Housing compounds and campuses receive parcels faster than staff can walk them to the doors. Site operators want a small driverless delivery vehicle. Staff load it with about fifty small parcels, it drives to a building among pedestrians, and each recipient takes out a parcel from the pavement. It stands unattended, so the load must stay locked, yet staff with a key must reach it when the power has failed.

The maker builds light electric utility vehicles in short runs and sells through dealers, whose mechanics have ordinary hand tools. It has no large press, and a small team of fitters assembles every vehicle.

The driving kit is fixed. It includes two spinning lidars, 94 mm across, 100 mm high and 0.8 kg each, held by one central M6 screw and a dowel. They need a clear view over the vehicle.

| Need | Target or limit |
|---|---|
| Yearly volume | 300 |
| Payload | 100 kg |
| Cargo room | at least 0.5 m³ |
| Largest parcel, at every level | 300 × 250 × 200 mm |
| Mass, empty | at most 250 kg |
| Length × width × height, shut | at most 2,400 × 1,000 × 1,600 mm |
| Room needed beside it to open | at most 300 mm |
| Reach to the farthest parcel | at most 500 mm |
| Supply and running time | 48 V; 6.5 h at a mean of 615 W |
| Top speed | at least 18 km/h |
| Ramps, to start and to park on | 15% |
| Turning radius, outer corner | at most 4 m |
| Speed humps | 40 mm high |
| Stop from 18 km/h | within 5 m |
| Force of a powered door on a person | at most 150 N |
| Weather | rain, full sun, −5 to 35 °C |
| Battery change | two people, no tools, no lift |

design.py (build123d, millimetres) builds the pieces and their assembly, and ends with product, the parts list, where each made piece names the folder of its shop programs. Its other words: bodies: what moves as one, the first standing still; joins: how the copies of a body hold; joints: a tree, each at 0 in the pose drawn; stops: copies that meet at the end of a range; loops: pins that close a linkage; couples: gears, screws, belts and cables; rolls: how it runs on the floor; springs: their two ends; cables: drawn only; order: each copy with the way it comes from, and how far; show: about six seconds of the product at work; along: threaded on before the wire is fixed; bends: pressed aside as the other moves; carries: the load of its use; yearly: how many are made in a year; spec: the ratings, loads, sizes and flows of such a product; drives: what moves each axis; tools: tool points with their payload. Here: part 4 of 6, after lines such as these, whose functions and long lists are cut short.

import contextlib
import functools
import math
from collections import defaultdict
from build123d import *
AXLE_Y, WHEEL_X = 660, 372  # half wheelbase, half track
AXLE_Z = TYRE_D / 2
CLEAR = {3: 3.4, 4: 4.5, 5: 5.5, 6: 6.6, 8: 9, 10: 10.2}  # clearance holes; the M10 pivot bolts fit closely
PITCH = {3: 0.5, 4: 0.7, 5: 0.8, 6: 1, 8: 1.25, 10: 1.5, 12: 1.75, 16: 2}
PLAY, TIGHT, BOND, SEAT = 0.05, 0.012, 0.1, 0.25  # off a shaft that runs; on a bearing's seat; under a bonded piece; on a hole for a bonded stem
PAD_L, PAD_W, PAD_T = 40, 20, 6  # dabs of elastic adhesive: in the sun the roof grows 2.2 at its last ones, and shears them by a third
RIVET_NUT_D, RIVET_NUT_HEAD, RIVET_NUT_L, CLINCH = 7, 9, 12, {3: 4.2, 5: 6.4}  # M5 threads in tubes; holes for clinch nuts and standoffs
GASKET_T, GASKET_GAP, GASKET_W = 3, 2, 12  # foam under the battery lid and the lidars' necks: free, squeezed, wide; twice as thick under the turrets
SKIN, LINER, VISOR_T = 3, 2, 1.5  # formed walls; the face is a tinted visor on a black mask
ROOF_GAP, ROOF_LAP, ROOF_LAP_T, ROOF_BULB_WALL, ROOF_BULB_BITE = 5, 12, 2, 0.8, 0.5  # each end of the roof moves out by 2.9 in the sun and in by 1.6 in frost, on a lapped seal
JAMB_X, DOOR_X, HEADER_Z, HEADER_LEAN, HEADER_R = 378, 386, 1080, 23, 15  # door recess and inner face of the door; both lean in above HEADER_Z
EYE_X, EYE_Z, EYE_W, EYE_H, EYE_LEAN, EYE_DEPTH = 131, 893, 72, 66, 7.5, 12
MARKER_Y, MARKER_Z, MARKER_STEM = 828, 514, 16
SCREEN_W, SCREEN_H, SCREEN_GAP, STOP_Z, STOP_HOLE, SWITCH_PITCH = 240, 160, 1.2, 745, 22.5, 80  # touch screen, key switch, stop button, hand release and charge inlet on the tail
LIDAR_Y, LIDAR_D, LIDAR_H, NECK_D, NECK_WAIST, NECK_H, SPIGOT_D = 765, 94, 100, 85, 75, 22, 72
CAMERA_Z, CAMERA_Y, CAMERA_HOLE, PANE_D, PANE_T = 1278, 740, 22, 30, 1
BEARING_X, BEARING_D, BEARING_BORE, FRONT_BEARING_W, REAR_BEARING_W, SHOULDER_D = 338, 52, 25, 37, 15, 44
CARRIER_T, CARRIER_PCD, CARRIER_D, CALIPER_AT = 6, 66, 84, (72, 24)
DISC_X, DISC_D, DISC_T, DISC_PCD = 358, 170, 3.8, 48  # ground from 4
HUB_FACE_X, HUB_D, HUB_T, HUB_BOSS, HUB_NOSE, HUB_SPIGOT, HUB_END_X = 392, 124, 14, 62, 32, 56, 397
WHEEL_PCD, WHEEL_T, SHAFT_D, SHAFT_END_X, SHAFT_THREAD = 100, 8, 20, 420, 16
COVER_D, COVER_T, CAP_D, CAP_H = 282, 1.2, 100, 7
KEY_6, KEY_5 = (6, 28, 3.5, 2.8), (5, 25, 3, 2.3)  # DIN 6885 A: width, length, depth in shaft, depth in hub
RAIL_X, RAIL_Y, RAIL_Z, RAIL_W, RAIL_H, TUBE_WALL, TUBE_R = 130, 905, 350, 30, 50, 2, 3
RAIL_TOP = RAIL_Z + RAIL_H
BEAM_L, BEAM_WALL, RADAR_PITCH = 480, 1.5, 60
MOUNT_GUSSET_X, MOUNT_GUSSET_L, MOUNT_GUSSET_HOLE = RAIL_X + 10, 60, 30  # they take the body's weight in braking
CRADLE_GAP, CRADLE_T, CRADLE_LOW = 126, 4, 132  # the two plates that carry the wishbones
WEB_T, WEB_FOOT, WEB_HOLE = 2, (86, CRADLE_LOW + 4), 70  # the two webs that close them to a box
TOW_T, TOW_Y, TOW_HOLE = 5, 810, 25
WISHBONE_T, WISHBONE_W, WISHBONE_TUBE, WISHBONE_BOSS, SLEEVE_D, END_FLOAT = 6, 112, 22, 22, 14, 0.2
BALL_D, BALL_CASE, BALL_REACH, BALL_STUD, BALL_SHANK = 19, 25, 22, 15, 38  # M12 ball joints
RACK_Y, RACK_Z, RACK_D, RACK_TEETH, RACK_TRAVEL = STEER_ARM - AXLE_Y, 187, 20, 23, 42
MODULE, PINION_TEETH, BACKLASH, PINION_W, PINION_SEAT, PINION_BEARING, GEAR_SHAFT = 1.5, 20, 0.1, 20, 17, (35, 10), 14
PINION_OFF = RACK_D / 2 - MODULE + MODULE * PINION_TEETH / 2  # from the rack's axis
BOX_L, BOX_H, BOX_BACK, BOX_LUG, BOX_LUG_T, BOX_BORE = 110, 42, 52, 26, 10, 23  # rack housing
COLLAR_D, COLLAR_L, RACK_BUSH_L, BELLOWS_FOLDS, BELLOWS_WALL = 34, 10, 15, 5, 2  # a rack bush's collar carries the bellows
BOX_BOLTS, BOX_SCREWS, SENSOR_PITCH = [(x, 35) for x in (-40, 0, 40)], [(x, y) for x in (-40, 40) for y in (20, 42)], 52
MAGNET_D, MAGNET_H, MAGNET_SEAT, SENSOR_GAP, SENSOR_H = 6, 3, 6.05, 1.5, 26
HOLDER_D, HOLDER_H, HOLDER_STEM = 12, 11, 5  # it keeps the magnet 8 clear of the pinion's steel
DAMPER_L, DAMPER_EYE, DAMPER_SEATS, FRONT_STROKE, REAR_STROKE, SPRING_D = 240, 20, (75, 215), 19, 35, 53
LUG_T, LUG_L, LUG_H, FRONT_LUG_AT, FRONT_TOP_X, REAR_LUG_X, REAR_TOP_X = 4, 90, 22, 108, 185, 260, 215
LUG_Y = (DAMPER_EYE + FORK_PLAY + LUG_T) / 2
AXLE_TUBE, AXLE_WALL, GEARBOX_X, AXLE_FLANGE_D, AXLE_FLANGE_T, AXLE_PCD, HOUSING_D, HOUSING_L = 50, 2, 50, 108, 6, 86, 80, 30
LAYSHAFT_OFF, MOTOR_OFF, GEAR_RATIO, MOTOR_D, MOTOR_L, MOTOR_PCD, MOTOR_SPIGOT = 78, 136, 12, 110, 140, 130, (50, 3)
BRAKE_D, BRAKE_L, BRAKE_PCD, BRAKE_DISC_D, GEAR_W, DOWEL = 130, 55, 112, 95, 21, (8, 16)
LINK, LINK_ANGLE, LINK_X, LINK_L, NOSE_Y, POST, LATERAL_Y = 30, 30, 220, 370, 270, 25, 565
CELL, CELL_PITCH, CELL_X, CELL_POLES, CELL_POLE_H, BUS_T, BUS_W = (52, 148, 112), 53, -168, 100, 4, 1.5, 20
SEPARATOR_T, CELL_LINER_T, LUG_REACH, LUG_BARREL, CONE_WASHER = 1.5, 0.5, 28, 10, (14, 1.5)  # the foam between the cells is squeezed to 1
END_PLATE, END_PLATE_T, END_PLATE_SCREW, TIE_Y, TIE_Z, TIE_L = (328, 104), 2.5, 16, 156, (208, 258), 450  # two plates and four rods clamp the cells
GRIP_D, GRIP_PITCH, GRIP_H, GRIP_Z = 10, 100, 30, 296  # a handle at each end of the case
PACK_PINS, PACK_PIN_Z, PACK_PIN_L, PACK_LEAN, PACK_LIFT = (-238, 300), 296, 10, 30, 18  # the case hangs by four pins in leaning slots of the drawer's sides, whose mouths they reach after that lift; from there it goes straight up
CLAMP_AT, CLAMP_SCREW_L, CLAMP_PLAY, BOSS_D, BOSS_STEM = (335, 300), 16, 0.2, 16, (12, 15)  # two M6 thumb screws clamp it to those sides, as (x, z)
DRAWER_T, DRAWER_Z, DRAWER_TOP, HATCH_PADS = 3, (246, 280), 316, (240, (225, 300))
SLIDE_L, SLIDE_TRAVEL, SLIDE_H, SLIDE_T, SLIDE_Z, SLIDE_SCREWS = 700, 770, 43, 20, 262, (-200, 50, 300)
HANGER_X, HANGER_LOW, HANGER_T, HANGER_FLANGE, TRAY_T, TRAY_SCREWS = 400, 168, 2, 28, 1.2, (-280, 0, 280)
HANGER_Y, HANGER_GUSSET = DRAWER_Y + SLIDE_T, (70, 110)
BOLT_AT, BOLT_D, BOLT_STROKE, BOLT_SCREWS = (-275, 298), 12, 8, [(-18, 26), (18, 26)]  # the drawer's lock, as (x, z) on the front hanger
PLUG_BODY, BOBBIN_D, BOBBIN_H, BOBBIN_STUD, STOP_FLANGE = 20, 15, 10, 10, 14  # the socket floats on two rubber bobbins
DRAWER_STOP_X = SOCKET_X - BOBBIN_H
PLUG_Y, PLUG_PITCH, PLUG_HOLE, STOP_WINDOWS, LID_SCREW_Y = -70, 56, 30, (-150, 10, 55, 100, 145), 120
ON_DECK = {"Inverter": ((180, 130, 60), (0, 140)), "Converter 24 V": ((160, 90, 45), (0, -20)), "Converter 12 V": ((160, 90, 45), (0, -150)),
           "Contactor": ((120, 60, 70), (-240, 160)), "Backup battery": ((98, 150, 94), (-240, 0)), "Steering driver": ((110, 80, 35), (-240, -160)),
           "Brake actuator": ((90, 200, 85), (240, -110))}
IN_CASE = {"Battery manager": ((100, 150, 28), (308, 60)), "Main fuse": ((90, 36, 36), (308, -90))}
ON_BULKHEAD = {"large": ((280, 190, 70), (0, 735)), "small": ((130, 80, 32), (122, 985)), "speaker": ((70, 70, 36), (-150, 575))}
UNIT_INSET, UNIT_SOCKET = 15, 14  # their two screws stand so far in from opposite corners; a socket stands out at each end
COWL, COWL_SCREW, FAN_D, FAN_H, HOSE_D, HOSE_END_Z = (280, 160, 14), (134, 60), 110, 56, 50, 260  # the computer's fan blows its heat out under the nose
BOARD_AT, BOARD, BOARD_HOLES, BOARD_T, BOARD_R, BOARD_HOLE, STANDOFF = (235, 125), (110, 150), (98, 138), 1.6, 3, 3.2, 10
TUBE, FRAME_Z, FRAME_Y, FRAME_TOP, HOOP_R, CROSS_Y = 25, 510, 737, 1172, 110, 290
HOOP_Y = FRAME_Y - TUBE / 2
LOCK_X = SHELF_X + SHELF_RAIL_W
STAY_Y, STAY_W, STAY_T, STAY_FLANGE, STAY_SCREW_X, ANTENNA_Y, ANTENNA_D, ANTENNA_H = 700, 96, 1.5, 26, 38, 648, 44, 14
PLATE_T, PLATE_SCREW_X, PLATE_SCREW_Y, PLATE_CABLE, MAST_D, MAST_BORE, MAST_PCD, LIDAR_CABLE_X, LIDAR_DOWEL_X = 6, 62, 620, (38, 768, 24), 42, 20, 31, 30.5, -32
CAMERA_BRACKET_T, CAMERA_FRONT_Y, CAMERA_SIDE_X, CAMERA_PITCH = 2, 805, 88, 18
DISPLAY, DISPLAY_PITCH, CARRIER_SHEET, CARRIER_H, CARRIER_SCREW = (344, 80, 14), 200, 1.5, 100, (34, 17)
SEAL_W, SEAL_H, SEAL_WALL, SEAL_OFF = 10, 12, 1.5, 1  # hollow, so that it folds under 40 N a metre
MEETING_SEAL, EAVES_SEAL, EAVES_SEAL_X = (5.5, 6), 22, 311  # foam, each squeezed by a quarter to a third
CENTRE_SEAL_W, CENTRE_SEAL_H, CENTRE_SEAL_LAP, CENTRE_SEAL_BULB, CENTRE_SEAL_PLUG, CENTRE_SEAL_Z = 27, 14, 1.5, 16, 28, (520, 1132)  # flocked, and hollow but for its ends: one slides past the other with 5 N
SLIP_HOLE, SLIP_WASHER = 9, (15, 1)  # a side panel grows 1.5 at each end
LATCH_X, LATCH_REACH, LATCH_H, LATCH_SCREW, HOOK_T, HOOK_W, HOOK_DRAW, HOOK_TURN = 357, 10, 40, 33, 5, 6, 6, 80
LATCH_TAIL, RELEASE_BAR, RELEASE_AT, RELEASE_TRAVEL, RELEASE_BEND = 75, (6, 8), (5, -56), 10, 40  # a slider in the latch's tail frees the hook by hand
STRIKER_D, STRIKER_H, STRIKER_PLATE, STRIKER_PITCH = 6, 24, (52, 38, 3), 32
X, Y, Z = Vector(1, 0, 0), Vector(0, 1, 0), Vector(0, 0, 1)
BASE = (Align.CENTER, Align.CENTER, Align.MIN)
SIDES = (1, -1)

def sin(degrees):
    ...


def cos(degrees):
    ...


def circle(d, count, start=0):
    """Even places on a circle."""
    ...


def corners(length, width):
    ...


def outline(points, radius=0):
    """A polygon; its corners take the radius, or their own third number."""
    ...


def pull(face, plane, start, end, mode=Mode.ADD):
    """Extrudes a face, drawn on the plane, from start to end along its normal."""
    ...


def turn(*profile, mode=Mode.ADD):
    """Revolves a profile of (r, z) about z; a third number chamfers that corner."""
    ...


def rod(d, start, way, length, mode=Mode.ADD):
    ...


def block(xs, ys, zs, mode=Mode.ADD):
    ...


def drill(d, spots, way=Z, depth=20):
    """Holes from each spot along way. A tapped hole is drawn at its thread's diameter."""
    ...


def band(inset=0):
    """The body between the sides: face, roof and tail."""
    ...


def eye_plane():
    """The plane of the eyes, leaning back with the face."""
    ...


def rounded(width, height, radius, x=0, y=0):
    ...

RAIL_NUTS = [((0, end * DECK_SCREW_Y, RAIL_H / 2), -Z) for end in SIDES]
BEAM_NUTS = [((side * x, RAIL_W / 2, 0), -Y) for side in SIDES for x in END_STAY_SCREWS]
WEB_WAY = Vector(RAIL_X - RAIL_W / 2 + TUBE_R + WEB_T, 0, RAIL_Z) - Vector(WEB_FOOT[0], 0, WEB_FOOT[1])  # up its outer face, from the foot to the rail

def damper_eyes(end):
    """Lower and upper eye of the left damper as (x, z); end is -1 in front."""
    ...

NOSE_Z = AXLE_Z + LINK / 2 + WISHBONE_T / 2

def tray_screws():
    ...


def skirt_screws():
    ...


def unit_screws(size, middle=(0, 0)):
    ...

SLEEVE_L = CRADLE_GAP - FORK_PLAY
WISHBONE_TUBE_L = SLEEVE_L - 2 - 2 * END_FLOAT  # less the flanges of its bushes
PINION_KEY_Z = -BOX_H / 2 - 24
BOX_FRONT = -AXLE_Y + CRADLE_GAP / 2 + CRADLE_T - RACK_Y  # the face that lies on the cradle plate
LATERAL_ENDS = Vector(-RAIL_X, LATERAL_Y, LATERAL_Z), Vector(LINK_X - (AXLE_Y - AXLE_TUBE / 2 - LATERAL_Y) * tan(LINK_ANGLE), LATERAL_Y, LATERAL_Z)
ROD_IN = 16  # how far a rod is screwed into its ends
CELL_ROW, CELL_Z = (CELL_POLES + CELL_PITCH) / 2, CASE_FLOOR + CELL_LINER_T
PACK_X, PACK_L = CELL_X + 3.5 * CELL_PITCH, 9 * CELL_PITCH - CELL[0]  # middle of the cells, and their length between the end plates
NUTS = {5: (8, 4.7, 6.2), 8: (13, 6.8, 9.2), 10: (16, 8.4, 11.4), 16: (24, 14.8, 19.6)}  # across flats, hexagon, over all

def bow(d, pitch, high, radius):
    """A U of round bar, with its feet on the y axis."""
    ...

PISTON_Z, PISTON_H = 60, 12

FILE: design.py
CELL_THREADS = [(0, side * CELL_POLES / 2, CELL[2] + CELL_POLE_H) for side in SIDES]


def make_cell():
    with BuildPart() as cell:
        pull(rounded(*CELL[:2], 3), Plane.XY, 0, CELL[2])
        for side in SIDES:
            rod(18, (0, side * CELL_POLES / 2, CELL[2]), Z, CELL_POLE_H)
        drill(6, CELL_THREADS, -Z, 10)
    return cell.part


def make_sheet(length, width, thick):
    with BuildPart() as sheet:
        Box(length, width, thick, align=BASE)
    return sheet.part


def make_threaded_rod():
    with BuildPart() as tie:
        turn((0, -TIE_L), (2.5, -TIE_L, 0.6), (2.5, 0), (0, 0))
    return tie.part


def make_pack_handle():
    with BuildPart() as handle:
        add(bow(GRIP_D, GRIP_PITCH, GRIP_H, GRIP_D))
        drill(5, [(0, side * GRIP_PITCH / 2) for side in SIDES], Z, 12)
    return handle.part


def make_drawer_lock():
    """Its flange lies on z = 0, and its bolt points to -z."""
    with BuildPart() as lock:
        pull(rounded(50, 52, 5, 0, 8), Plane.XY, 0, 3)
        pull(rounded(50, 36, 5), Plane.XY, 0, 56)
        drill(BOLT_D + 0.1, [(0, 0)], Z, 24 + BOLT_STROKE)
        drill(CLEAR[5], BOLT_SCREWS, Z, 3)
    return lock.part


def make_drawer_bolt():
    with BuildPart() as bolt:
        tip = -HANGER_T - SLIDE_T - DRAWER_T - 2
        turn((0, tip), (BOLT_D / 2, tip, 1.5), (BOLT_D / 2, 24), (0, 24))
    return bolt.part


def make_cable_lug():
    """Its palm lies on z = 0, its barrel points to +x."""
    with BuildPart() as lug:
        pull(rounded(24, 14, 6, 5), Plane.XY, 0, BUS_T)
        rod(LUG_BARREL, (LUG_REACH, 0, (LUG_BARREL + BUS_T) / 2), -X, 18)
        drill(6.4, [(0, 0)])
    return lug.part


def make_unit(size, fins=0):
    """A boxed electrical unit that stands on z = 0, with a socket at each end."""
    with BuildPart() as unit:
        pull(rounded(*size[:2], 6), Plane.XY, 0, size[2])
        for k in range(fins):
            x = (k + 0.5 - fins / 2) * (size[0] - 24) / fins
            block((x - 3.5, x + 3.5), (-size[1], size[1]), (0.7 * size[2], size[2]), Mode.SUBTRACT)
        block((-size[0] / 4, size[0] / 4), (-size[1] / 2 - UNIT_SOCKET, size[1] / 2 + UNIT_SOCKET), (0.2 * size[2], 0.6 * size[2]))
        drill(5, unit_screws(size), Z, 12)
    return unit.part


def make_door_lock():
    """The hook's axis is z, its mouth opens to +x; the same either way up."""
    back, r = LOCK_X - LATCH_X, LATCH_REACH + STRIKER_D / 2 + HOOK_DRAW + HOOK_W
    with BuildPart() as case:
        pull(outline([(back, -LATCH_TAIL), (19, -LATCH_TAIL), (19, 42), (back, 42)], 3), Plane.XY, -LATCH_H / 2, LATCH_H / 2)
        block((LATCH_REACH - STRIKER_D / 2 - 1, r), (-STRIKER_D, STRIKER_D), (-LATCH_H, LATCH_H), Mode.SUBTRACT)
        block((back + 1, r), (-r - 1, r + 1), (-HOOK_T / 2 - 0.2, HOOK_T / 2 + 0.2), Mode.SUBTRACT)
        drill(8.05, [(0, 0, -12.2)], Z, 24.4)
        drill(5, [(back, side * LATCH_SCREW, 0) for side in SIDES], X, 12)
        pull(rounded(RELEASE_BAR[0] + 0.2, RELEASE_BAR[1] + RELEASE_TRAVEL, 0, RELEASE_AT[0], RELEASE_AT[1] - RELEASE_TRAVEL / 2), Plane.XY, -LATCH_H, LATCH_H, Mode.SUBTRACT)
    return case.part


def make_door_release():
    """It takes the worm out of mesh, and the hook springs open. A cable pulls it, or anyone in the bay: it has a glowing tab over the shelf, and one under it."""
    with BuildPart() as slider:
        pull(rounded(*RELEASE_BAR, 0, *RELEASE_AT), Plane.XY, -LATCH_H / 2 - 1, LATCH_H / 2 + 1)
        for side in SIDES:
            pull(rounded(24, 20, 4, RELEASE_AT[1], side * (LATCH_H / 2 + 10.1)), Plane.YZ, RELEASE_AT[0] - RELEASE_BAR[0] / 2, RELEASE_AT[0] + RELEASE_BAR[0] / 2)
    return slider.part


def make_door_hook():
    """Drawn open. Its spiral catches the striker so far out, and draws it onto an arc that holds it."""
    seat, polar = LATCH_REACH + STRIKER_D / 2 + PLAY, lambda r, angle: (r * cos(angle - HOOK_TURN), r * sin(angle - HOOK_TURN))
    with BuildPart() as hook:
        with BuildSketch():
            with BuildLine():
                for r, root in ((seat, -22), (seat + HOOK_W, -42)):
                    ThreePointArc(polar(r, root), polar(r, 0), polar(r, 8))
                    ThreePointArc(polar(r, 8), polar(r + 0.4 * HOOK_DRAW, 32), polar(r + HOOK_DRAW, 55))
                Line(polar(seat + HOOK_DRAW, 55), polar(seat + HOOK_W + HOOK_DRAW, 55))
                Polyline(polar(seat, -22), polar(4, -10), polar(4, -130), polar(seat + HOOK_W, -42))
            make_face()
            Circle(5.5)
        extrude(amount=HOOK_T / 2, both=True)
        Cylinder(4, 24)
    return hook.part


def make_door_keeper():
    """A striker: a loop of round steel on a plate, which lies on z = 0."""
    with BuildPart() as keeper:
        pull(rounded(*STRIKER_PLATE[:2], 8), Plane.XY, 0, STRIKER_PLATE[2])
        add(bow(STRIKER_D, STRIKER_H, DOOR_X - LATCH_X - LATCH_REACH, STRIKER_D))
        drill(CLEAR[5], [(side * STRIKER_PITCH / 2, 0) for side in SIDES])
    return keeper.part


def plug_half(nose):
    with BuildPart() as plug:
        pull(rounded(PLUG_PITCH + 14, 40, 6), Plane.XY, 0, PLUG_BODY)
        drill(5, [(side * PLUG_PITCH / 2, 0) for side in SIDES], Z, 12)
        if nose:
            turn((0, PLUG_BODY), (11, PLUG_BODY), (11, PLUG_BODY + 14, 2), (0, PLUG_BODY + 14))
        else:
            turn((0, PLUG_BODY - 15), (11.2, PLUG_BODY - 15), (11.2, PLUG_BODY - 2), (13, PLUG_BODY), (0, PLUG_BODY), mode=Mode.SUBTRACT)
    return plug.part


def make_drawer_plug():
    return plug_half(True)


def make_drawer_socket():
    return plug_half(False)


def make_lidar():
    r = LIDAR_D / 2
    with BuildPart() as lidar:
        turn((0, 0), (r, 0, 2), (r, 18), (r - 1, 19), (r - 1, LIDAR_H - 19), (r, LIDAR_H - 18), (r, LIDAR_H, 3), (0, LIDAR_H))
        rod(4, (LIDAR_DOWEL_X, 0, 0), -Z, 6)
        drill(6, [(0, 0)], Z, 12)
    return lidar.part


def make_camera():
    with BuildPart() as camera:
        pull(rounded(26, 26, 3), Plane.XY, 0, 24)
        rod(16, (0, 0, 24), Z, 10)
        drill(3, [(0, side * CAMERA_PITCH / 2) for side in SIDES], Z, 8)
    return camera.part


def make_flush_sensor(d):
    """Its bezel lies on z = 0."""
    with BuildPart() as sensor:
        turn((0, -24), (d / 2, -24, 1), (d / 2, 0), (d / 2 + 2, 0), (d / 2 + 1, 1.2), (d / 2 - 3, 1.2), (d / 2 - 3, 0.4), (0, 0.4))
    return sensor.part


def make_radar():
    with BuildPart() as radar:
        pull(rounded(110, 70, 8), Plane.XY, 0, 26)
        drill(5, [(side * RADAR_PITCH / 2, 0) for side in SIDES], Z, 14)
    return radar.part


def display_unit(width, height, deep):
    with BuildPart() as display:
        pull(rounded(width, height, 6), Plane.XY, 0, deep)
        drill(5, [(side * DISPLAY_PITCH / 2, 0) for side in SIDES], Z, 11)
    return display.part


def make_eye_display():
    return display_unit(*DISPLAY)


def make_lit_eye():
    w, h = EYE_W / 2, EYE_H / 2
    with BuildPart() as eye:
        pull(outline([(-w, -h, 4), (w, -h, 4), (w, h), (-w, h)], w - 2), Plane.XY, 0, 1)
    return eye.part


def make_touch_screen():
    return display_unit(SCREEN_W, SCREEN_H - 4, DISPLAY[2] + EYE_DEPTH + 2)


def make_screen_seal():
    """A fillet of sealant round the touch screen, behind the tail cover."""
    with BuildPart() as seal:
        pull((rounded(SCREEN_W + 16, SCREEN_H + 12, 14) - rounded(SCREEN_W, SCREEN_H - 4, 6)).face(), eye_plane(), -10, 10)
        add(band(SKIN + BOND), mode=Mode.INTERSECT)
    return seal.part


def make_marker_lamp():
    """A pod on a stem; its lens looks toward -x."""
    with BuildPart() as pod:
        pull(outline([(-18, 0, 0), (26, 0, 0), (14, 20, 5), (-18, 20, 2)]), Plane.XZ, -16, 16)
        rod(MARKER_STEM, (0, 0, 0), -Z, 14)
    return pod.part


def make_marker_lens():
    with BuildPart() as lens:
        pull(rounded(20, 13, 4, 0, 10), Plane.YZ, -20, -18)
    return lens.part


def make_stop_button():
    """The collar lies on z = 0, the contacts behind the panel."""
    with BuildPart() as button:
        turn((0, -46), (11, -46), (11, 0), (14.75, 0), (14.75, 11, 1), (8.05, 11), (8.05, 2), (0, 2))
    return button.part


def make_stop_head():
    with BuildPart() as head:
        turn((0, 7), (8, 7), (8, 20), (20, 22), (20, 33), (12, 39), (0, 39))
    return head.part


def make_key_switch():
    with BuildPart() as switch:
        turn((0, -46), (11, -46), (11, 0), (14.75, 0), (14.75, 5, 1), (8.05, 5), (8.05, -20), (0, -20))
    return switch.part


def make_key_barrel():
    with BuildPart() as barrel:
        turn((0, -20), (8, -20), (8, 5, 0.5), (0, 5))
        block((-1.2, 1.2), (-4.5, 4.5), (-15, 5), Mode.SUBTRACT)
    return barrel.part


def make_release_case():
    """Five cables leave its back."""
    with BuildPart() as case:
        turn((0, -46), (11, -46), (11, 0), (14.75, 0), (14.75, 5, 1), (8.05, 5), (8.05, -30), (0, -30))
    return case.part


def make_release_handle():
    """The key frees it; its barrel is drawn fixed"""
    with BuildPart() as handle:
        turn((0, -30), (8, -30), (8, 18), (0, 18))
        pull(rounded(50, 20, 9), Plane.XY, 18, 26)
        block((-1.2, 1.2), (-4.5, 4.5), (6, 26), Mode.SUBTRACT)
    return handle.part


def make_charge_inlet():
    """With its cap on."""
    with BuildPart() as inlet:
        turn((0, -46), (11, -46), (11, 0), (14.75, 0), (14.75, 3), (13, 3), (13, 14, 1.5), (0, 14))
    return inlet.part


def make_antenna():
    with BuildPart() as antenna:
        turn((0, 0), (ANTENNA_D / 2, 0), (ANTENNA_D / 2, ANTENNA_H, 3), (0, ANTENNA_H))
    return antenna.part


def cowl_screws():
    return corners(2 * COWL_SCREW[0], 2 * COWL_SCREW[1])


def make_computer():
    size = ON_BULKHEAD["large"][0]
    with BuildPart() as computer:
        add(make_unit(size, UNITS["Computer"][2]))
        drill(4, [(x, y, size[2]) for x, y in cowl_screws()], -Z, 10)
    return computer.part


def make_computer_fan():
    """Its cowl lies on the fins, and draws air in through them from both ends; its spout points to -y."""
    eye, axis = (HOSE_D - FAN_D) / 2, COWL[2] + FAN_H / 2
    with BuildPart() as fan:
        pull(rounded(*COWL[:2], 6), Plane.XY, 0, COWL[2])
        rod(FAN_D, (eye, 0, COWL[2]), Z, FAN_H)
        rod(HOSE_D, (0, 0, axis), -Y, FAN_D / 2 + 30)
        pull(rounded(COWL[0] - 24, COWL[1] - 100, 6), Plane.XY, 0, COWL[2] - 2, Mode.SUBTRACT)
        drill(FAN_D - 40, [(eye, 0)], Z, COWL[2] + FAN_H - 2)
        drill(HOSE_D - 4, [(0, 0, axis)], -Y, FAN_D)
        drill(CLEAR[4], cowl_screws())
    return fan.part


HOSE_L = ON_BULKHEAD["large"][1][1] - FAN_D / 2 - 5 - HOSE_END_Z


# ================================================================ list of pieces
STEEL, C45, TOUGH, STAINLESS = "structural steel S355", "steel C45", "alloy steel 42CrMo4", "stainless steel 304"
SHEET, BAR, PROFILE, STRONG = "aluminium 5052-H32", "aluminium 6061-T6", "aluminium 6063-T6", "aluminium 7075-T6"
SILVER, BLACK, GREY, WHITE = "#c4c6cf paint", "#101018 paint", "#55565c paint", "#f2f2ee paint"
PIECES = {}


def made(material, finish, *names, folder=None):
    for name in names:
        PIECES[name] = {"folder": folder or name.lower().replace(" ", "_"), "material": material, "finish": finish}


def bought(name, sold_as, grams=None, finish="zinc steel", material="steel", threads=()):
    PIECES[name] = {"bought": sold_as} | ({"grams": grams, "finish": finish, "material": material} if grams else {}) | ({"threads": list(threads)} if threads else {})
    return name


def thread(d, spots, way, depth, male=False):
    return [{"male": male, "d": d, "pitch": PITCH.get(d, 1.5), "from": [*Vector(spot)], "to": [*(Vector(spot) + way * depth)]} for spot in spots]


made("ASA", SILVER, "Left side panel", "Right side panel", "Battery hatch", "Door skin A", "Door skin B")
made("ASA", "#3c3d44 plastic", "Door liner A", "Door liner B")
made("ASA", WHITE, "Roof")  # a black one would close its end gaps in the sun
made("ASA", BLACK, "Turret")
made("PC", "#0c0c16 plastic", "Fascia", "Face mask", "Tail cover")
made("PC", "#0c0c16 clear", "Face cover")
for hand in ("Left", "Right"):
    made("acrylic", "#f2f4ff plastic", f"{hand} light guide")
    made("acrylic", "#c0181c plastic", f"{hand} tail light guide", folder=f"{hand.lower()}_light_guide")
made("ASA", "#3c3d44 plastic", "Controller cover")
made(STEEL, BLACK, "Rail", "Cross member", "Bumper beam", "Body mount", "Cradle plate", "Front tower", "Rear tower", "Damper lug", "Pivot post", "Rod post", "Battery hanger",
     "Cradle web", "Mount gusset", "Hanger gusset", "Tow eye", "Drawer stop", "Lower wishbone", "Upper wishbone", "Wishbone tube", "Axle tube", "Axle flange", "Bearing housing", "Trailing link", "Nose plate")
made(C45, "blackened steel", "Steering arm")
made("acetal (POM)", "#3a3a3a plastic", "Rack bush")
made(TOUGH, "blackened steel", "Stub axle", "Half shaft")
made(C45, "blackened steel", "Rack", "Pinion", "Tie rod", "Lateral rod")
made(STAINLESS, "stainless steel", "Pivot sleeve", "Door shaft")
made(STAINLESS, BLACK, "Swing arm")
made(STEEL, BLACK, "Arm bracket", "Guide bracket")
made("stainless steel 420", "stainless steel", "Brake disc")
made("spring steel", "#b02a20 paint", "Front spring", "Rear spring")
made(STRONG, "aluminium", "Hub", "Knuckle")
made(BAR, "aluminium", "Rack housing", "Lidar mast", "Door pivot tube", "Guide block", "Liner spacer", "Sensor plate", "Guide arm", "Caliper carrier", "Magnet holder", "Pack boss")
made(BAR, BLACK, "Handle", "Wheel cap")
made(PROFILE, "aluminium", "Sill rail", "Floor bar", "End bar", "Hoop", "Cant rail", "Spine rail")
made(SHEET, "aluminium", "Undertray", "Power deck", "Battery case", "End wall", "Plug wall", "End plate", "Drawer side", "Battery lid", "Hatch bracket", "Roof former", "Header lug", "Door gusset", "Floor", "Divider", "Shelf",
     "Bulkhead", "Face former", "Face former B", "Turret stay", "Display carrier", "Lamp bracket", "Camera bracket", "Floor hatch", "Door stiffener", "Door rail", "End stay", "Skirt rail",
     "Corner sheet", "Lower wall", "Upper wall", "Wall head")
made(SHEET, BLACK, "Arch liner A", "Arch liner B", "Shaft bearer A", "Shaft bearer B")
made(SHEET, "#a9abb3 paint", "Wheel disc")
made("copper", "tin", "Bus bar")
made(PROFILE, "aluminium", "Middle stringer", "End stringer")
made("FR4", "green", "Lamp board", "Body controller")
made(PROFILE, "aluminium", "Shelf rail", "Crush sleeve")

for d in NUTS:
    bought(f"Lock nut M{d}", f"ISO7040 M{d}")
for d in (10, 12, 16):
    bought(f"Washer M{d}", f"ISO7089 M{d}")
bought("Jam nut", "ISO4035 M12")
bought("Wheel bolt", "ISO4017 M10x20")
bought("Dowel", "ISO2338 {}x{}".format(*DOWEL))
bought("Standoff", f"STANDOFF M3x{STANDOFF}")
for d in CLINCH:
    bought(f"Clinch nut M{d}", f"CLINCH M{d}")
bought("Rivet nut", "flush threaded rivet M5, countersunk, grip 1.5 to 4", 1.7, threads=thread(5, [(0, 0, -RIVET_NUT_L / 2)], -Z, RIVET_NUT_L / 2))
bought("Magnet", f"neodymium disc magnet {MAGNET_D} x {MAGNET_H}, magnetised across its diameter, for angle sensors", 0.64, "nickel", "NdFeB")
bought("Thumb screw", f"knurled thumb screw M6 x {CLAMP_SCREW_L}, with collar, head 24 x 15", 29, "stainless steel", "stainless steel 303", thread(6, [(0, 0, 0)], -Z, CLAMP_SCREW_L, True))
bought("Bobbin", f"rubber buffer mount {BOBBIN_D} x {BOBBIN_H} M5, two studs {BOBBIN_STUD} mm", 8, "black rubber", "rubber CR",
       thread(5, [(0, 0, 0)], -Z, BOBBIN_STUD, True) + thread(5, [(0, 0, BOBBIN_H)], Z, BOBBIN_STUD, True))
bought("Buffer", "FOOT 20x8")
bought("Large washer", "large or penny washer ISO7093 M6, 18 x 1.6, zinc steel", 2.8)
WASHER_SCREWS = {"Panel screw": ("ISO7380", 5, 16, SLIP_WASHER), "Header screw": ("ISO7380", 5, 10, SLIP_WASHER), "Pole screw": ("ISO4762", 6, 12, CONE_WASHER)}
for (name, (_, d, length, washer)), head, kind, grams in zip(WASHER_SCREWS.items(), ("button", "button", "socket"), ("large", "large", "conical spring"), (4, 3.3, 6.5)):
    bought(name, f"{head} head screw M{d} x {length} with captive {kind} washer {washer[0]} x {washer[1]}, DIN 6900, 8.8", grams, threads=thread(d, [(0, 0, 0)], -Z, length - washer[1], True))
for name, sold_as, grams in (("Grommet", "rubber grommet for a 6 mm hole, 6 x 4, 1.5 mm panel", 0.23), ("Large grommet", "rubber grommet for an 8 mm hole, 8 x 5, 1.5 mm panel", 0.35),
                             ("Edge guard", "rubber edge trim for 2 mm sheet", 12)):
    PIECES[bought(name, sold_as, grams, "black rubber", "rubber")]["flexible"] = True
for name, grams in (("Long seal", 33), ("End seal", 13), ("Corner seal", 1.4)):
    bought(name, f"self-adhesive hollow D seal {SEAL_W} x {SEAL_H}, EPDM sponge, wall {SEAL_WALL}, 40 N/m when squeezed by 4", grams, "black rubber", "foam")
for hand in "AB":
    bought(f"Centre seal {hand}", f"self-adhesive hollow flocked edge seal {CENTRE_SEAL_W + CENTRE_SEAL_LAP} x {CENTRE_SEAL_H}, EPDM sponge with closed ends, wall {SEAL_WALL}, 15 N/m when squeezed by {CENTRE_SEAL_LAP}", 40, "black rubber", "foam")
bought("Roof seal", f"self-adhesive panel joint seal, EPDM, with a hollow bulb for gaps of 2 to 7 and a lip of {ROOF_LAP}", 70, "black rubber", "rubber EPDM")
for name, size, grams in (("Meeting seal", MEETING_SEAL, 3), ("Eaves seal", (EAVES_SEAL, EAVES_SEAL), 75), ("Turret gasket", (GASKET_W, 2 * GASKET_T), 10), ("Lid gasket", (GASKET_W, GASKET_T), 8)):
    bought(name, "self-adhesive soft EPDM foam strip {} x {}".format(*size), grams, "black rubber", "foam")
bought("Neck gasket", f"self-adhesive EPDM foam ring {SPIGOT_D} x {NECK_D} x {GASKET_T}", 0.4, "black rubber", "foam")
bought("Camera pane", f"glass window {PANE_D} x {PANE_T}", 1.8, "clear", "glass")
bought("Bellows", f"steering rack bellows {COLLAR_D} / {BALL_CASE}, 20 to 110 long, with two ear clamps", 30, "black rubber", "rubber CR")
bought("Bond pad", f"elastic polyurethane adhesive, a dab of {PAD_L} x {PAD_W} x {PAD_T}", 5.8, "black rubber", "rubber")
bought("Screen seal", "elastic polyurethane sealant, a bead of 8 x 6", 45, "black rubber", "rubber")
bought("Hub key", "parallel key DIN6885 A 6 x 6 x 28, steel C45", 7.5)
bought("Pinion key", "parallel key DIN6885 A 5 x 5 x 25, steel C45", 4.7)
bought("Door pin", "shoulder screw 10 x 16, M8, ISO 7379, 12.9", 24, "blackened steel", threads=thread(8, [(0, 0, 0)], -Z, 13, True))
BUSHES = {"Pivot bush": (14, 16, 12, 22, 1), "Door bush": (10, 12, 10, 18, 1)}
for name, (bore, outer, length, flange, _) in BUSHES.items():
    bought(name, f"flanged plain bush {bore} x {outer} x {length}, flange {flange}, plastic", round(bore * length / 120, 1), "#3a3a3a plastic", "acetal (POM)")
for part in ("inner", "outer"):
    bought(f"Rear bearing {part}", "BEARING 6205")
    bought(f"Pinion bearing {part}", "BEARING 6003")
    bought(f"Front bearing {part}", "sealed double-row wheel bearing 25 x 52 x 37", 110 if part == "inner" else 200)

WHEEL = "tubeless wheel 100/70-10 on a 10 x 2.50 alloy rim, 4 x 100"
bought("Tyre", WHEEL, 2500, "black rubber", "rubber")
bought("Rim", WHEEL, 1600, GREY, "aluminium")
bought("Caliper", f"hydraulic brake caliper for a {DISC_D} x {DISC_T} disc", 480, GREY, "aluminium", thread(8, [(CALIPER_AT[0], side * CALIPER_AT[1]) for side in SIDES], Z, 12))
STUD = thread(12, [(0, 0, BALL_REACH)], Z, BALL_STUD, True)
for name, sold_as, threads in (("Ball joint", "sealed press-in ball joint M12", ()), ("Rod end", "sealed angle ball joint M12", thread(12, [(BALL_SHANK, 0, 0)], -X, ROD_IN + 3)),
                               ("Axial joint", "sealed axial ball joint M12", thread(12, [(0, 0, -BALL_SHANK)], Z, ROD_IN + 3))):
    bought(f"{name} case", sold_as, 70 if threads else 45, threads=threads)
    bought(f"{name} stud", sold_as, 55, threads=STUD)
for end, stroke_each_way in (("Front", FRONT_STROKE), ("Rear", REAR_STROKE)):
    sold_as = f"oil damper {DAMPER_L} between spherical eyes, stroke {2 * stroke_each_way}"
    bought(f"{end} damper tube", sold_as, 300, BLACK, threads=thread(30, [(0, 0, 20)], Z, 75, True))
    bought(f"{end} damper rod", sold_as, 190, "chrome")
    bought(f"{end} damper ball", sold_as, 18, "chrome")
bought("Spring seat", "threaded spring seat M30 x 1.5 for a coil-over damper", 35, "aluminium", "aluminium", thread(30, [(0, 0, -6)], Z, 11))

REDUCER = f"two-stage axle reducer {GEAR_RATIO}:1 with differential, 200 N m"
bought("Reducer case", REDUCER, 2700, "aluminium", "aluminium", thread(8, [(MOTOR_OFF + x, y, GEARBOX_X) for x, y in circle(MOTOR_PCD, 4, 45)], -Z, 16)
       + [hole for side in SIDES for hole in thread(8, [(x, y, side * GEARBOX_X) for x, y in circle(AXLE_PCD, 4)], Z * -side, 16)])
for name, grams in (("Reducer differential", 1570), ("Reducer output", 220), ("Reducer layshaft", 850), ("Reducer input", 170)):
    bought(name, REDUCER, grams)
MOTOR = "permanent-magnet traction motor 48 V 1500 W, 3200 rpm, with rotor encoder"
bought("Motor stator", MOTOR, 4220, GREY, "aluminium", thread(6, [(x, y, MOTOR_L) for x, y in circle(BRAKE_PCD, 3, 90)], -Z, 12))
bought("Motor rotor", MOTOR, 1800)
for name, grams in (("Parking brake", 2250), ("Parking brake disc", 200)):
    bought(name, f"spring-applied brake 16 N m with hand release, 24 V, bore 19, {BRAKE_D} x {BRAKE_L}", grams)
STEERING = "brushless motor 48 V 250 W with 20:1 worm gearbox, hollow shaft 14"
bought("Steering gear motor", STEERING, 2100, GREY, "aluminium", thread(6, [(x, y - PINION_OFF) for x, y in BOX_SCREWS], -Z, 16))
bought("Steering worm wheel", STEERING, 400, "brass", "bronze")
bought("Angle sensor", "two-channel absolute magnetic angle sensor 12 V, CAN", 40, "black plastic", "PA6")
bought("Door sensor", "absolute magnetic angle sensor 5 V, analogue output", 12, "black plastic", "PA6")
DOOR_MOTOR = "gear motor 24 V 30 W with 200:1 worm gearbox, slip clutch and Hall counter, D bore 14"
bought("Door gear motor", DOOR_MOTOR, 520, GREY, "aluminium")
bought("Door worm wheel", DOOR_MOTOR, 60, "white plastic", "acetal (POM)")
SLIDE = f"ball-bearing drawer slide {SLIDE_H} x {SLIDE_L}, over-extension to {SLIDE_TRAVEL}, 60 kg"
bought("Slide rail", SLIDE, 375, threads=thread(5, [(x - SLIDE_SCREWS[1], 0) for x in SLIDE_SCREWS], Z, 7))
bought("Slide middle rail", SLIDE, 395)

bought("Cell", "prismatic LiFePO4 cell 3.2 V 80 Ah", 1600, "#2a5fb0 plastic", "aluminium", thread(6, CELL_THREADS, -Z, 10))
bought("Cable lug", "tubular cable lug 16 mm2, M6, tinned copper", 9, "zinc steel", "copper")
CELL_SHEETS = {"Cell separator": (CELL[2] - 6, CELL[1] - 6, SEPARATOR_T), "Cell pad": (PACK_L - 10, CELL[2] - 6, 2 * CELL_ROW - CELL[1]), "Cell liner": (PACK_L - 2, 2 * CELL_ROW + CELL[1], CELL_LINER_T)}
for name, grams in (("Cell separator", 6), ("Cell pad", 55)):
    bought(name, "self-adhesive flame-retardant silicone foam pad {:g} x {:g} x {:g}".format(*CELL_SHEETS[name]), grams, "grey rubber", "foam")
bought("Cell liner", "double-sided adhesive flame-retardant polycarbonate insulating film {:g} x {:g} x {:g}".format(*CELL_SHEETS["Cell liner"]), 76, "black plastic", "PC")
bought("Cell tie", f"ROD M5x{TIE_L}")
bought("Pack handle", f"bow handle {GRIP_PITCH} x {GRIP_H + GRIP_D // 2}, {GRIP_D} bar, M5, 500 N", 30, "aluminium", "aluminium", thread(5, [(0, side * GRIP_PITCH / 2) for side in SIDES], Z, 12))
bought("Pack pin", f"shoulder screw 10 x {PACK_PIN_L}, M8, ISO 7379, 12.9", 20, "blackened steel", threads=thread(8, [(0, 0, 0)], -Z, 13, True))
for name, grams in (("Drawer lock", 260), ("Drawer bolt", 42)):
    bought(name, f"solenoid bolt 24 V 9 W with sensor and cable release, locked by its spring, {BOLT_D} mm pin, stroke {BOLT_STROKE}, 3 kN", grams)
# Boxed units, all sealed against spray: how sold, grams, fins
UNITS = {"Inverter": ("motor inverter 48 V 80 A, CAN", 1300, 12), "Converter 24 V": ("DC-DC converter 48 V to 24 V 15 A", 550, 10),
         "Converter 12 V": ("DC-DC converter 48 V to 12 V 25 A", 550, 10), "Contactor": ("main contactor 48 V 100 A with precharge, fused outputs ahead of it and behind it, coil 24 V", 520, 0),
         "Backup battery": ("LiFePO4 backup battery 25.6 V 3 Ah with charger, protection, remote switch and fused outputs", 850, 0), "Steering driver": ("brushless servo driver 48 V 15 A, CAN", 280, 7),
         "Brake actuator": ("electric tandem master cylinder 24 V 120 W with pressure sensor", 1700, 0),
         "Battery manager": ("battery management unit 16S 100 A with protection and thermistors", 350, 0), "Main fuse": ("fuse 80 A 58 V in its holder", 110, 0),
         "Computer": ("driving computer 12 V 120 W with Ethernet switch and fan output", 2600, 18), "Fallback controller": ("fallback controller and rear sensor gateway 24 V 40 W", 1100, 18),
         "Inertial unit": ("inertial and satellite navigation unit 12 V 3 W", 220, 0), "Router": ("cellular router 12 V 6 W", 250, 0), "Loudspeaker": ("weatherproof loudspeaker 10 W, for speech and horn", 120, 0)}
ON_WALL = {end: dict(zip((*names, "Loudspeaker"), ON_BULKHEAD.values())) for end, names in ((-1, ("Computer", "Inertial unit")), (1, ("Fallback controller", "Router")))}
UNIT_AT = ON_DECK | IN_CASE | ON_WALL[-1] | ON_WALL[1]
for name, (sold_as, grams, fins) in UNITS.items():
    bought(name, sold_as, grams, "aluminium" if fins else "black plastic", "aluminium", thread(5, unit_screws(UNIT_AT[name][0]), Z, 12))
LATCH = f"cinching hook latch with worm gear motor 24 V 10 W, closed sensor and hand release, draws {HOOK_DRAW} mm with 200 N, holds 3 kN"
bought("Door lock", LATCH, 240, "black plastic", "PA6-GF30", thread(5, [(LOCK_X - LATCH_X, side * LATCH_SCREW, 0) for side in SIDES], X, 12))
bought("Door hook", LATCH, 20)
bought("Door release", LATCH, 10, "#c8f0b0 plastic", "PA6")
bought("Door keeper", f"loop striker for a hook latch, {STRIKER_D} mm bar on a plate, zinc steel", 55)
for name in ("Drawer plug", "Drawer socket"):
    bought(name, f"blind-mating {name.split()[1]} 100 A with four signal pins", 90, "black plastic", "PA6", thread(5, [(side * PLUG_PITCH / 2, 0) for side in SIDES], Z, 12))
bought("Lidar", "spinning lidar 12 V 10 W, Ethernet", 800, "#14141c plastic", "aluminium", thread(6, [(0, 0)], Z, 12))
bought("Camera", "camera 12 V 2 W, GMSL", 35, "black plastic", "aluminium", thread(3, [(0, side * CAMERA_PITCH / 2) for side in SIDES], Z, 8))
bought("Low camera", "flush wide-angle camera 12 V 2 W", 20, "black plastic", "ABS")
bought("Sonar", "flush ultrasonic sensor 12 V", 15, "black plastic", "ABS")
bought("Radar", "radar 77 GHz 12 V 4 W", 180, "black plastic", "PBT-GF30", thread(5, [(side * RADAR_PITCH / 2, 0) for side in SIDES], Z, 14))
for name, sold_as, grams in (("Eye display", "LED matrix display 12 V 15 W", 330), ("Touch screen", "touch screen 10 inch 12 V 8 W", 620)):
    bought(name, sold_as, grams, "#0c0c16 plastic", "ABS", thread(5, [(side * DISPLAY_PITCH / 2, 0) for side in SIDES], Z, 11))
bought("Lit eye", PIECES["Eye display"]["bought"], 4, "#3f62d8 plastic", "PC")
bought("Marker lamp", "amber LED marker lamp 24 V 1 W", 25, "black plastic", "ABS")
bought("Marker lens", "amber LED marker lamp 24 V 1 W", 1, "#f09020 plastic", "PC")
STOP = "latching mushroom stop switch for a 22.3 hole, two opening contacts 24 V 3 A"
bought("Stop button", STOP, 42, "black plastic", "PA6", thread(22, [(0, 0, 0)], -Z, 46, True))
bought("Stop head", STOP, 14, "red plastic", "PA6")
bought("Stop nut", "fixing ring M22 x 1.5", 4, "grey plastic", "PA6", thread(22, [(0, 0, 0)], Z, 6))
KEY_SWITCH = "key switch for a 22.3 hole, two contacts 60 V 3 A"
bought("Key switch", KEY_SWITCH, 45, "black plastic", "PA6", thread(22, [(0, 0, 0)], -Z, 46, True))
bought("Key barrel", KEY_SWITCH, 20, "chrome", "zinc")
RELEASE = f"key-locked pull handle for a 22.3 hole, for five release cables, stroke {RELEASE_TRAVEL}"
bought("Release case", RELEASE, 60, "chrome", "zinc", thread(22, [(0, 0, 0)], -Z, 46, True))
bought("Release handle", RELEASE, 70, "chrome", "zinc")
bought("Charge inlet", "panel socket 60 V 30 A with pilot contact and cap, for a 22.3 hole", 40, "black plastic", "PA6", thread(22, [(0, 0, 0)], -Z, 46, True))
bought("Antenna", "self-adhesive satellite and cellular antenna", 35, "black plastic", "ASA")

bought("Computer fan", "radial fan 12 V 12 W, 90 m3/h, with cowl", 310, "black plastic", "PA6")
PIECES["Computer"]["threads"] += thread(4, [(x, y, ON_BULKHEAD["large"][0][2]) for x, y in cowl_screws()], -Z, 10)
bought("Air hose", f"air hose {HOSE_D} x {HOSE_D + 2}, with its clip", 75, "black rubber", "TPU")

# ================================================================ assembly
# Screws in tapped holes, but for the cells' poles, go in with thread locker, which is listed only for those on a shaft's axis
PLACES, BODIES, JOINS, ORDER = defaultdict(list), defaultdict(list, frame=[]), [], [[]]
JOINTS, LOOPS, STOPS, SPRINGS, COUPLES, DRIVES, ROLLING, SQUEEZED, SCREWS = [], [], [], [], [], [], [], [], {}
HAND, END = {1: "left", -1: "right"}, {-1: "front", 1: "rear"}


class Corner:
    """Carries what is given for the left front over to another corner of the robot."""

    def __init__(self, side=1, end=-1):
        self.side, self.end, self.name = side, end, f"{HAND[side]} {END[end]}"

    def __call__(self, *place):
        place = Vector(*place)
        return Vector(self.side * place.X, -self.end * place.Y, place.Z)

    def at(self, origin, x=None, y=None, z=None):
        """A piece's place, from its origin and two of its axes."""
        x, y, z = (None if axis is None else self(axis) for axis in (x, y, z))
        return Plane(self(origin), x_dir=y.cross(z) if x is None else x, z_dir=x.cross(y) if z is None else z)

    def on(self, plane, shift=(0, 0, 0)):
        return self.at(plane.origin + shift, x=plane.x_dir, z=plane.z_dir)


CORNERS = [Corner(side, end) for end in (-1, 1) for side in SIDES]
TURNED = [Corner(), Corner(-1, 1)]  # as drawn, and end for end


def at(origin, z=Z, x=None):
    return Plane(Vector(origin), x_dir=x or (Y if abs(z.X) > 0.9 else X - z * z.X), z_dir=z)


def local(plane, origin, z=Z, x=None):
    """A place that is given in the coordinates of another."""
    return Plane(plane.location * at(origin, z, x).location)


def numbers(vector):
    return [round(v, 4) + 0 for v in Vector(vector)]


def copy(name, plane, body="frame"):
    PLACES[name].append(plane.location)
    BODIES[body].append(f"{name}-{len(PLACES[name])}")
    return BODIES[body][-1]


def step(copies, way=None, travel=150):
    """A step of the order; way is where the copies come from, or a list of moves out of their place."""
    moves = {} if way is None else {"path": [numbers(move) for move in way]} if isinstance(way, list) else {"from": numbers(way), "travel": travel}
    ORDER[-1].append({"put": copies} | moves)


def join(how, first, *others):
    JOINS.extend([first, other, how] for other in others)


def put(name, plane, way=None, body="frame", travel=150, **joins):
    """Places one copy in a step of its own; weld=[...], glue=[...] or press=[...] join it."""
    new = copy(name, plane, body)
    step([new], way, travel)
    for how, others in joins.items():
        join(how, new, *others)
    return new


@contextlib.contextmanager
def bench(name, way, travel=400):
    """What is put inside is built aside, and goes in as one."""
    ORDER.append([])
    yield
    steps = ORDER.pop()
    ORDER[-1].append({"group": name, "steps": steps})
    step([f"@{name}"], way, travel)


def fasten(name, planes, body="frame", travel=30, then=(), singly=False):
    """Copies that each come along their own z, after the moves of then; those that come the same way share a step."""
    ways = defaultdict(list)
    for plane in planes:
        ways[tuple(numbers(plane.z_dir))].append(copy(name, plane, body))
    for way, copies in ways.items():
        for some in [[one] for one in copies] if singly else [copies]:
            step(some, [Vector(way) * travel, *then] if then else Vector(way), travel)
    return [new for copies in ways.values() for new in copies]


def screws(kind, d, length, planes, body="frame", **way):
    standard = {"Cap": "ISO4762", "Button": "ISO7380", "Countersunk": "ISO10642"}[kind]
    name = bought(f"{kind} screw M{d}x{length}", f"{standard} M{d}x{length}")
    SCREWS[name] = (standard, d, length)
    return fasten(name, planes, body, **{"travel": length + 5} | way)


def bolts(kind, d, length, grip, planes, body="frame", nut_then=(), **way):
    """Screws through a grip, with lock nuts."""
    screws(kind, d, length, planes, body, **way)
    fasten(f"Lock nut M{d}", [local(plane, (0, 0, -grip), -Z) for plane in planes], body, length - grip + 2, nut_then, way.get("singly"))


def joint(name, kind, on, origin, axis, limits=None, **more):
    """The body that it moves has its name."""
    JOINTS.append({"name": name, "type": kind, "on": on, "moves": name, "at": numbers(origin), "axis": numbers(axis)} | ({"range": limits} if limits else {}) | more)
    return name


def loop(first, second, origin, axis, **more):
    LOOPS.append({"between": [first, second], "at": numbers(origin), "axis": numbers(axis)} | more)


def unit(way, *parts, travel=150):
    """The parts of a bought unit, each as (name, place, body), in one step."""
    copies = [copy(*part) for part in parts]
    step(copies, way, travel)
    return copies


def bush(name, plane, seat, body="frame"):
    return put(name, plane, plane.z_dir, body, 30, press=[seat])


def rivet_nuts(*tubes):
    """Sets them in each (copy, holes)."""
    for tube, holes in tubes:
        name, number = tube.rsplit("-", 1)
        place = Plane(PLACES[name][int(number) - 1])
        join("crimp", tube, *fasten("Rivet nut", [local(place, spot, -way) for spot, way in holes], travel=20))


def clinch_nuts(sheet, planes, d=5, body="frame"):
    join("press", sheet, *fasten(f"Clinch nut M{d}", planes, body, 10))


def bond_pads(sheet, planes, body="frame"):
    pads = fasten("Bond pad", planes, body, 20)
    join("glue", sheet, *pads)
    return pads


def boxed_units(units, plane, through, body="frame"):
    """Units on a sheet whose face is the plane, screwed from behind it."""
    for name, (_, middle) in units.items():
        put(name, local(plane, middle), plane.z_dir, body, 250)
    screws("Button", 5, 12, [local(plane, (x, y, -through), -Z) for place in units.values() for x, y in unit_screws(*place)], body)


def board_on_standoffs(name, thickness, plane, holes, sheet, through):
    standoffs = [copy("Standoff", local(plane, (x, y, -through))) for x, y in corners(*holes)]
    step(standoffs, -plane.z_dir, 30)
    join("press", sheet, *standoffs)
    put(name, plane.offset(STANDOFF - through), plane.z_dir)
    screws("Button", 3, 6, [local(plane, (x, y, STANDOFF - through + thickness)) for x, y in corners(*holes)])


# ---------------------------------------------------------------- welded chassis
def bolt_place():
    return at((BOLT_AT[0], -HANGER_Y - HANGER_T, BOLT_AT[1]), -Y)


def weld_chassis():
    middle, beams = RAIL_Z + RAIL_H / 2, []
    cross = put("Cross member", at((0, NOSE_Y, middle)))
    rails = {side: put("Rail", at((side * RAIL_X, 0, middle)), X * side, weld=[cross]) for side in SIDES}
    put("Pivot post", at((0, NOSE_Y, NOSE_Z + BALL_REACH)), -Z, weld=[cross])
    put("Rod post", at(LATERAL_ENDS[0] + Z * BALL_REACH), -Z, weld=[rails[-1]])
    for c in TURNED:
        beams.append(put("Bumper beam", c.at((0, -RAIL_Y - RAIL_W / 2, middle), x=X, z=Z), c(-Y), weld=rails.values()))
        for y in (CROSS_Y, HOOP_Y):
            mount = put("Body mount", c.at((0, -y, RAIL_TOP), x=-X, z=Z), Z, weld=rails.values())
            for side in SIDES:
                put("Mount gusset", c.at((side * MOUNT_GUSSET_X, -y, RAIL_TOP), x=-X, z=Z), c(-Y), travel=40, weld=[mount, rails[side * c.side]])
        put("Tow eye", c.at((RAIL_X, -TOW_Y, RAIL_Z), x=X, z=Z), -Z, weld=[rails[c.side]])
    plates = [put("Cradle plate", at((0, side * (CRADLE_GAP + CRADLE_T) / 2 - AXLE_Y, 0)), -Z, travel=250, weld=rails.values()) for side in SIDES]
    for c in CORNERS[:2]:
        put("Cradle web", c.at((WEB_FOOT[0], -AXLE_Y, WEB_FOOT[1]), x=WEB_WAY.normalized(), z=WEB_WAY.normalized().cross(Y)), -Z, travel=250, weld=[*plates, rails[c.side]])
    for c in CORNERS:
        for side in SIDES:
            put(f"{END[c.end].title()} tower", c.at((RAIL_X + RAIL_W / 2, side * LUG_Y - AXLE_Y, RAIL_TOP), x=X, z=Z), Z, weld=[rails[c.side]])
    hangers = [put("Battery hanger", c.at((0, HANGER_Y, 0), x=X, z=Z), -Z, travel=250, weld=rails.values()) for c in TURNED]
    put("Drawer stop", at((DRAWER_STOP_X, 0, 0)), -X, weld=hangers)
    for c in CORNERS:
        put("Hanger gusset", c.at((RAIL_X, -HANGER_Y - HANGER_T, RAIL_Z), y=-Y, z=Z), c(-Y), travel=40, weld=[rails[c.side], hangers[c.end < 0]])
    rivet_nuts(*[(rail, RAIL_NUTS) for rail in rails.values()], *[(beam, BEAM_NUTS) for beam in beams])
    for c, hanger in zip(TURNED, hangers):
        clinch_nuts(hanger, [at((x, y, HANGER_LOW + HANGER_T)) for x, y in tray_screws() + skirt_screws() if y * c.end < 0])
    clinch_nuts(hangers[1], [local(bolt_place(), (x, y, -HANGER_T), -Z) for x, y in BOLT_SCREWS])
    for place in PLACES["Body mount"]:
        put("Edge guard", Plane(place), -Plane(place).y_dir, travel=20)


# ---------------------------------------------------------------- wheel ends
def wheel_end(c):
    """The outer face of a wheel's bearing; its x points to the caliper."""
    return c.at((BEARING_X, -AXLE_Y, AXLE_Z), x=Y, z=X)


def wheel_place(c, x, z=Z, spot=(0, 0)):
    return local(wheel_end(c), (*spot, x - BEARING_X), z)


def fit_carrier(c, body):
    put("Caliper carrier", wheel_end(c), c(X), body)
    screws("Cap", 6, 16, [wheel_place(c, BEARING_X + CARRIER_T, spot=spot) for spot in circle(CARRIER_PCD, 4, 45)], body)


def fit_key(c, x):
    put("Hub key", local(wheel_place(c, x), (SHAFT_D / 2 - KEY_6[2], 0, 0), X, Z), c(Y), f"{c.name} wheel", 20)


def fit_hub(c, body):
    wheel = f"{c.name} wheel"
    with bench(f"{c.name} hub", c(X), 120):
        put("Hub", wheel_end(c), body=wheel)
        put("Brake disc", wheel_place(c, DISC_X), c(-X), wheel)
        screws("Cap", 6, 16, [wheel_place(c, DISC_X, -Z, spot) for spot in circle(DISC_PCD, 4, 45)], wheel)
    fasten("Washer M16", [wheel_place(c, HUB_END_X)], wheel)
    fasten("Lock nut M16", [wheel_place(c, HUB_END_X + 3)], wheel)
    put("Caliper", wheel_place(c, BEARING_X + CARRIER_T), c(Y), body, 60)
    screws("Cap", 8, 16, [wheel_place(c, BEARING_X, -Z, (CALIPER_AT[0], side * CALIPER_AT[1])) for side in SIDES], body)


def fit_wheel(c):
    wheel = f"{c.name} wheel"
    tyre, _ = unit(c(X), ("Tyre", wheel_place(c, WHEEL_X), wheel), ("Rim", wheel_place(c, WHEEL_X), wheel), travel=250)
    ROLLING.append([wheel, tyre])
    fasten("Wheel bolt", [wheel_place(c, HUB_FACE_X + WHEEL_T, spot=spot) for spot in circle(WHEEL_PCD, 4, 45)], wheel)
    put("Wheel disc", wheel_place(c, SHAFT_END_X, -Z), c(X), wheel)
    put("Wheel cap", wheel_place(c, SHAFT_END_X + COVER_T), c(X), wheel)
    shaft = next(name for name in BODIES[wheel] if name.startswith(("Stub axle", "Half shaft")))
    join("glue", shaft, *screws("Countersunk", 8, 20, [wheel_place(c, SHAFT_END_X + COVER_T + CAP_H)], wheel))  # thread locker


def fit_damper(c, arm, way):
    """A coil-over between the arm and the frame; its lower bolt follows when the arm is in."""
    low, top = (Vector(x, -AXLE_Y, z) for x, z in damper_eyes(c.end))
    along, end, stroke = (top - low).normalized(), END[c.end].title(), FRONT_STROKE if c.end < 0 else REAR_STROKE
    plane, tube, piston = c.at(low, y=Y, z=along), f"{c.name} damper", f"{c.name} spring"
    with bench(f"{c.name} coil-over", -plane.z_dir if way is None else way):
        parts = unit(None, (f"{end} damper tube", plane, tube), (f"{end} damper rod", plane, piston), (f"{end} damper ball", at(c(low), Y), arm), (f"{end} damper ball", at(c(top), Y), "frame"))
        spring = put(f"{end} spring", plane.offset(DAMPER_SEATS[0]), -plane.z_dir, tube, 250)
        put("Spring seat", plane.offset(DAMPER_SEATS[0]), -plane.z_dir, tube)
    eye_bolt(c, top, "frame")
    joint(tube, "ball", arm, c(low), plane.z_dir)
    joint(piston, "slide", tube, c(low + along * PISTON_Z), -plane.z_dir, [-stroke, stroke])
    loop(piston, "frame", c(top), Y, type="ball")
    STOPS.extend({"joint": piston, "at": side * stroke, "between": parts[:2]} for side in SIDES)
    SPRINGS.append({"copy": spring, "from": [tube, numbers(c(low + along * DAMPER_SEATS[0]))], "to": [piston, numbers(c(low + along * DAMPER_SEATS[1]))]})
    return low


def eye_bolt(c, eye, body, head=Y, **way):
    grip = 2 * LUG_Y + LUG_T
    bolts("Cap", 10, 45, grip, [at(c(eye + head * grip / 2), c(head))], body, travel=70, **way)


# ---------------------------------------------------------------- steering and front suspension
def fit_steering():
    box, pinion_at = at((0, RACK_Y, RACK_Z)), at((0, RACK_Y + PINION_OFF, RACK_Z), x=-Y)
    with bench("steering gear", -Z):
        housing = put("Rack housing", box)
        for side in SIDES:
            bush("Rack bush", local(box, (side * BOX_L / 2, 0, 0), X * side), housing)
        rack = put("Rack", local(box, (0, 0, 0), X, Y), X, "rack", 250)
        pinion = put("Pinion", pinion_at, Z, "steering")
        for side in SIDES:
            seat = local(pinion_at, (0, 0, side * (PINION_W / 2 + 1)), Z * side)
            inner, outer = unit(Z * side, ("Pinion bearing inner", seat, "steering"), ("Pinion bearing outer", seat, "frame"))
            join("press", inner, pinion)
            join("press", outer, housing)
        put("Pinion key", local(pinion_at, (GEAR_SHAFT / 2 - KEY_5[2], 0, PINION_KEY_Z), X, Z), -Y, "steering", 20)
        holder = put("Magnet holder", pinion_at.offset(BOX_H / 2 - 0.5), Z, "steering", glue=[pinion])
        put("Magnet", pinion_at.offset(BOX_H / 2 - 0.5 + HOLDER_H - MAGNET_H), Z, "steering", glue=[holder])
        put("Angle sensor", local(box, (0, PINION_OFF, BOX_H / 2)), Z)
        screws("Cap", 4, 12, [local(box, (side * SENSOR_PITCH / 2, PINION_OFF, BOX_H / 2 + 4)) for side in SIDES])
        motor = unit(-Z, ("Steering gear motor", local(box, (0, PINION_OFF, -BOX_H / 2)), "frame"), ("Steering worm wheel", pinion_at.offset(-BOX_H / 2), "steering"))
        screws("Cap", 6, 55, [local(box, (x, y, BOX_H / 2)) for x, y in BOX_SCREWS])
    screws("Cap", 8, 16, [local(box, (x, BOX_FRONT - CRADLE_T, z), -Y) for x, z in BOX_BOLTS])
    per_degree = math.pi * MODULE * PINION_TEETH / 360
    swing = round(RACK_TRAVEL / per_degree, 2)
    joint("steering", "hinge", "frame", pinion_at.origin, Z, [-swing, swing])
    joint("rack", "slide", "frame", box.origin, X, [-RACK_TRAVEL, RACK_TRAVEL])
    COUPLES.append({"follows": "rack", "drive": "steering", "ratio": round(per_degree, 5), "between": [rack, pinion]})
    DRIVES.append({"joint": "steering", "by": motor, "rated": 11, "peak": 25, "speed": 220})


def build_rod(name, ends, studs, body):
    """A rod with a jam nut and a ball joint at each end; studs: (kind, way that it points, body that it is screwed into)."""
    along = (ends[1] - ends[0]).normalized()
    put(name, at((ends[0] + ends[1]) / 2, along), body=body)
    for ball, inward, (kind, way, owner) in zip(ends, (along, -along), studs):
        put("Jam nut", at(ball + inward * BALL_SHANK, inward), -inward, body, 40)
        case = at(ball, -inward) if kind == "Axial joint" else at(ball, (way - inward * way.dot(inward)).normalized(), inward)
        unit(-inward, (f"{kind} case", case, body), (f"{kind} stud", at(ball, way), owner), travel=40)


def fit_wishbone(c, level, pivot, ball, up):
    """up: +1 where its stud points up into the knuckle."""
    pivot, ball = (Vector(x, -AXLE_Y, z) for x, z in (pivot, ball))
    along, body = (ball - pivot).normalized(), f"{c.name} {level} arm"
    plane, end = c.at(pivot, x=along, z=along.cross(Y)), WISHBONE_TUBE_L / 2
    with bench(f"{c.name} {level} wishbone", -Z if up > 0 else c(X)):
        arm = put(f"{level.title()} wishbone", plane, body=body)
        tube = put("Wishbone tube", local(plane, (0, -end, 0), Y), -plane.x_dir, body, weld=[arm])
        for side in SIDES:
            if up > 0:
                put("Damper lug", local(plane, (FRONT_LUG_AT, side * LUG_Y, WISHBONE_T / 2)), plane.z_dir, body, weld=[arm])
            bush("Pivot bush", local(plane, (0, side * end, 0), Y * side), tube, body)
        put("Pivot sleeve", local(plane, (0, -SLEEVE_L / 2, 0), Y), Y)
        case, _ = unit(plane.z_dir * -up, ("Ball joint case", at(c(ball), plane.z_dir * up), body), ("Ball joint stud", at(c(ball), Z * up, Y), f"{c.name} knuckle"))
        join("press", case, arm)
    grip = CRADLE_GAP + 2 * CRADLE_T
    bolts("Cap", 10, 150, grip, [at(c(pivot) - Y * grip / 2, -Y)])
    return joint(body, "hinge", "frame", c(pivot), c(-Y) * c.side), c(ball)
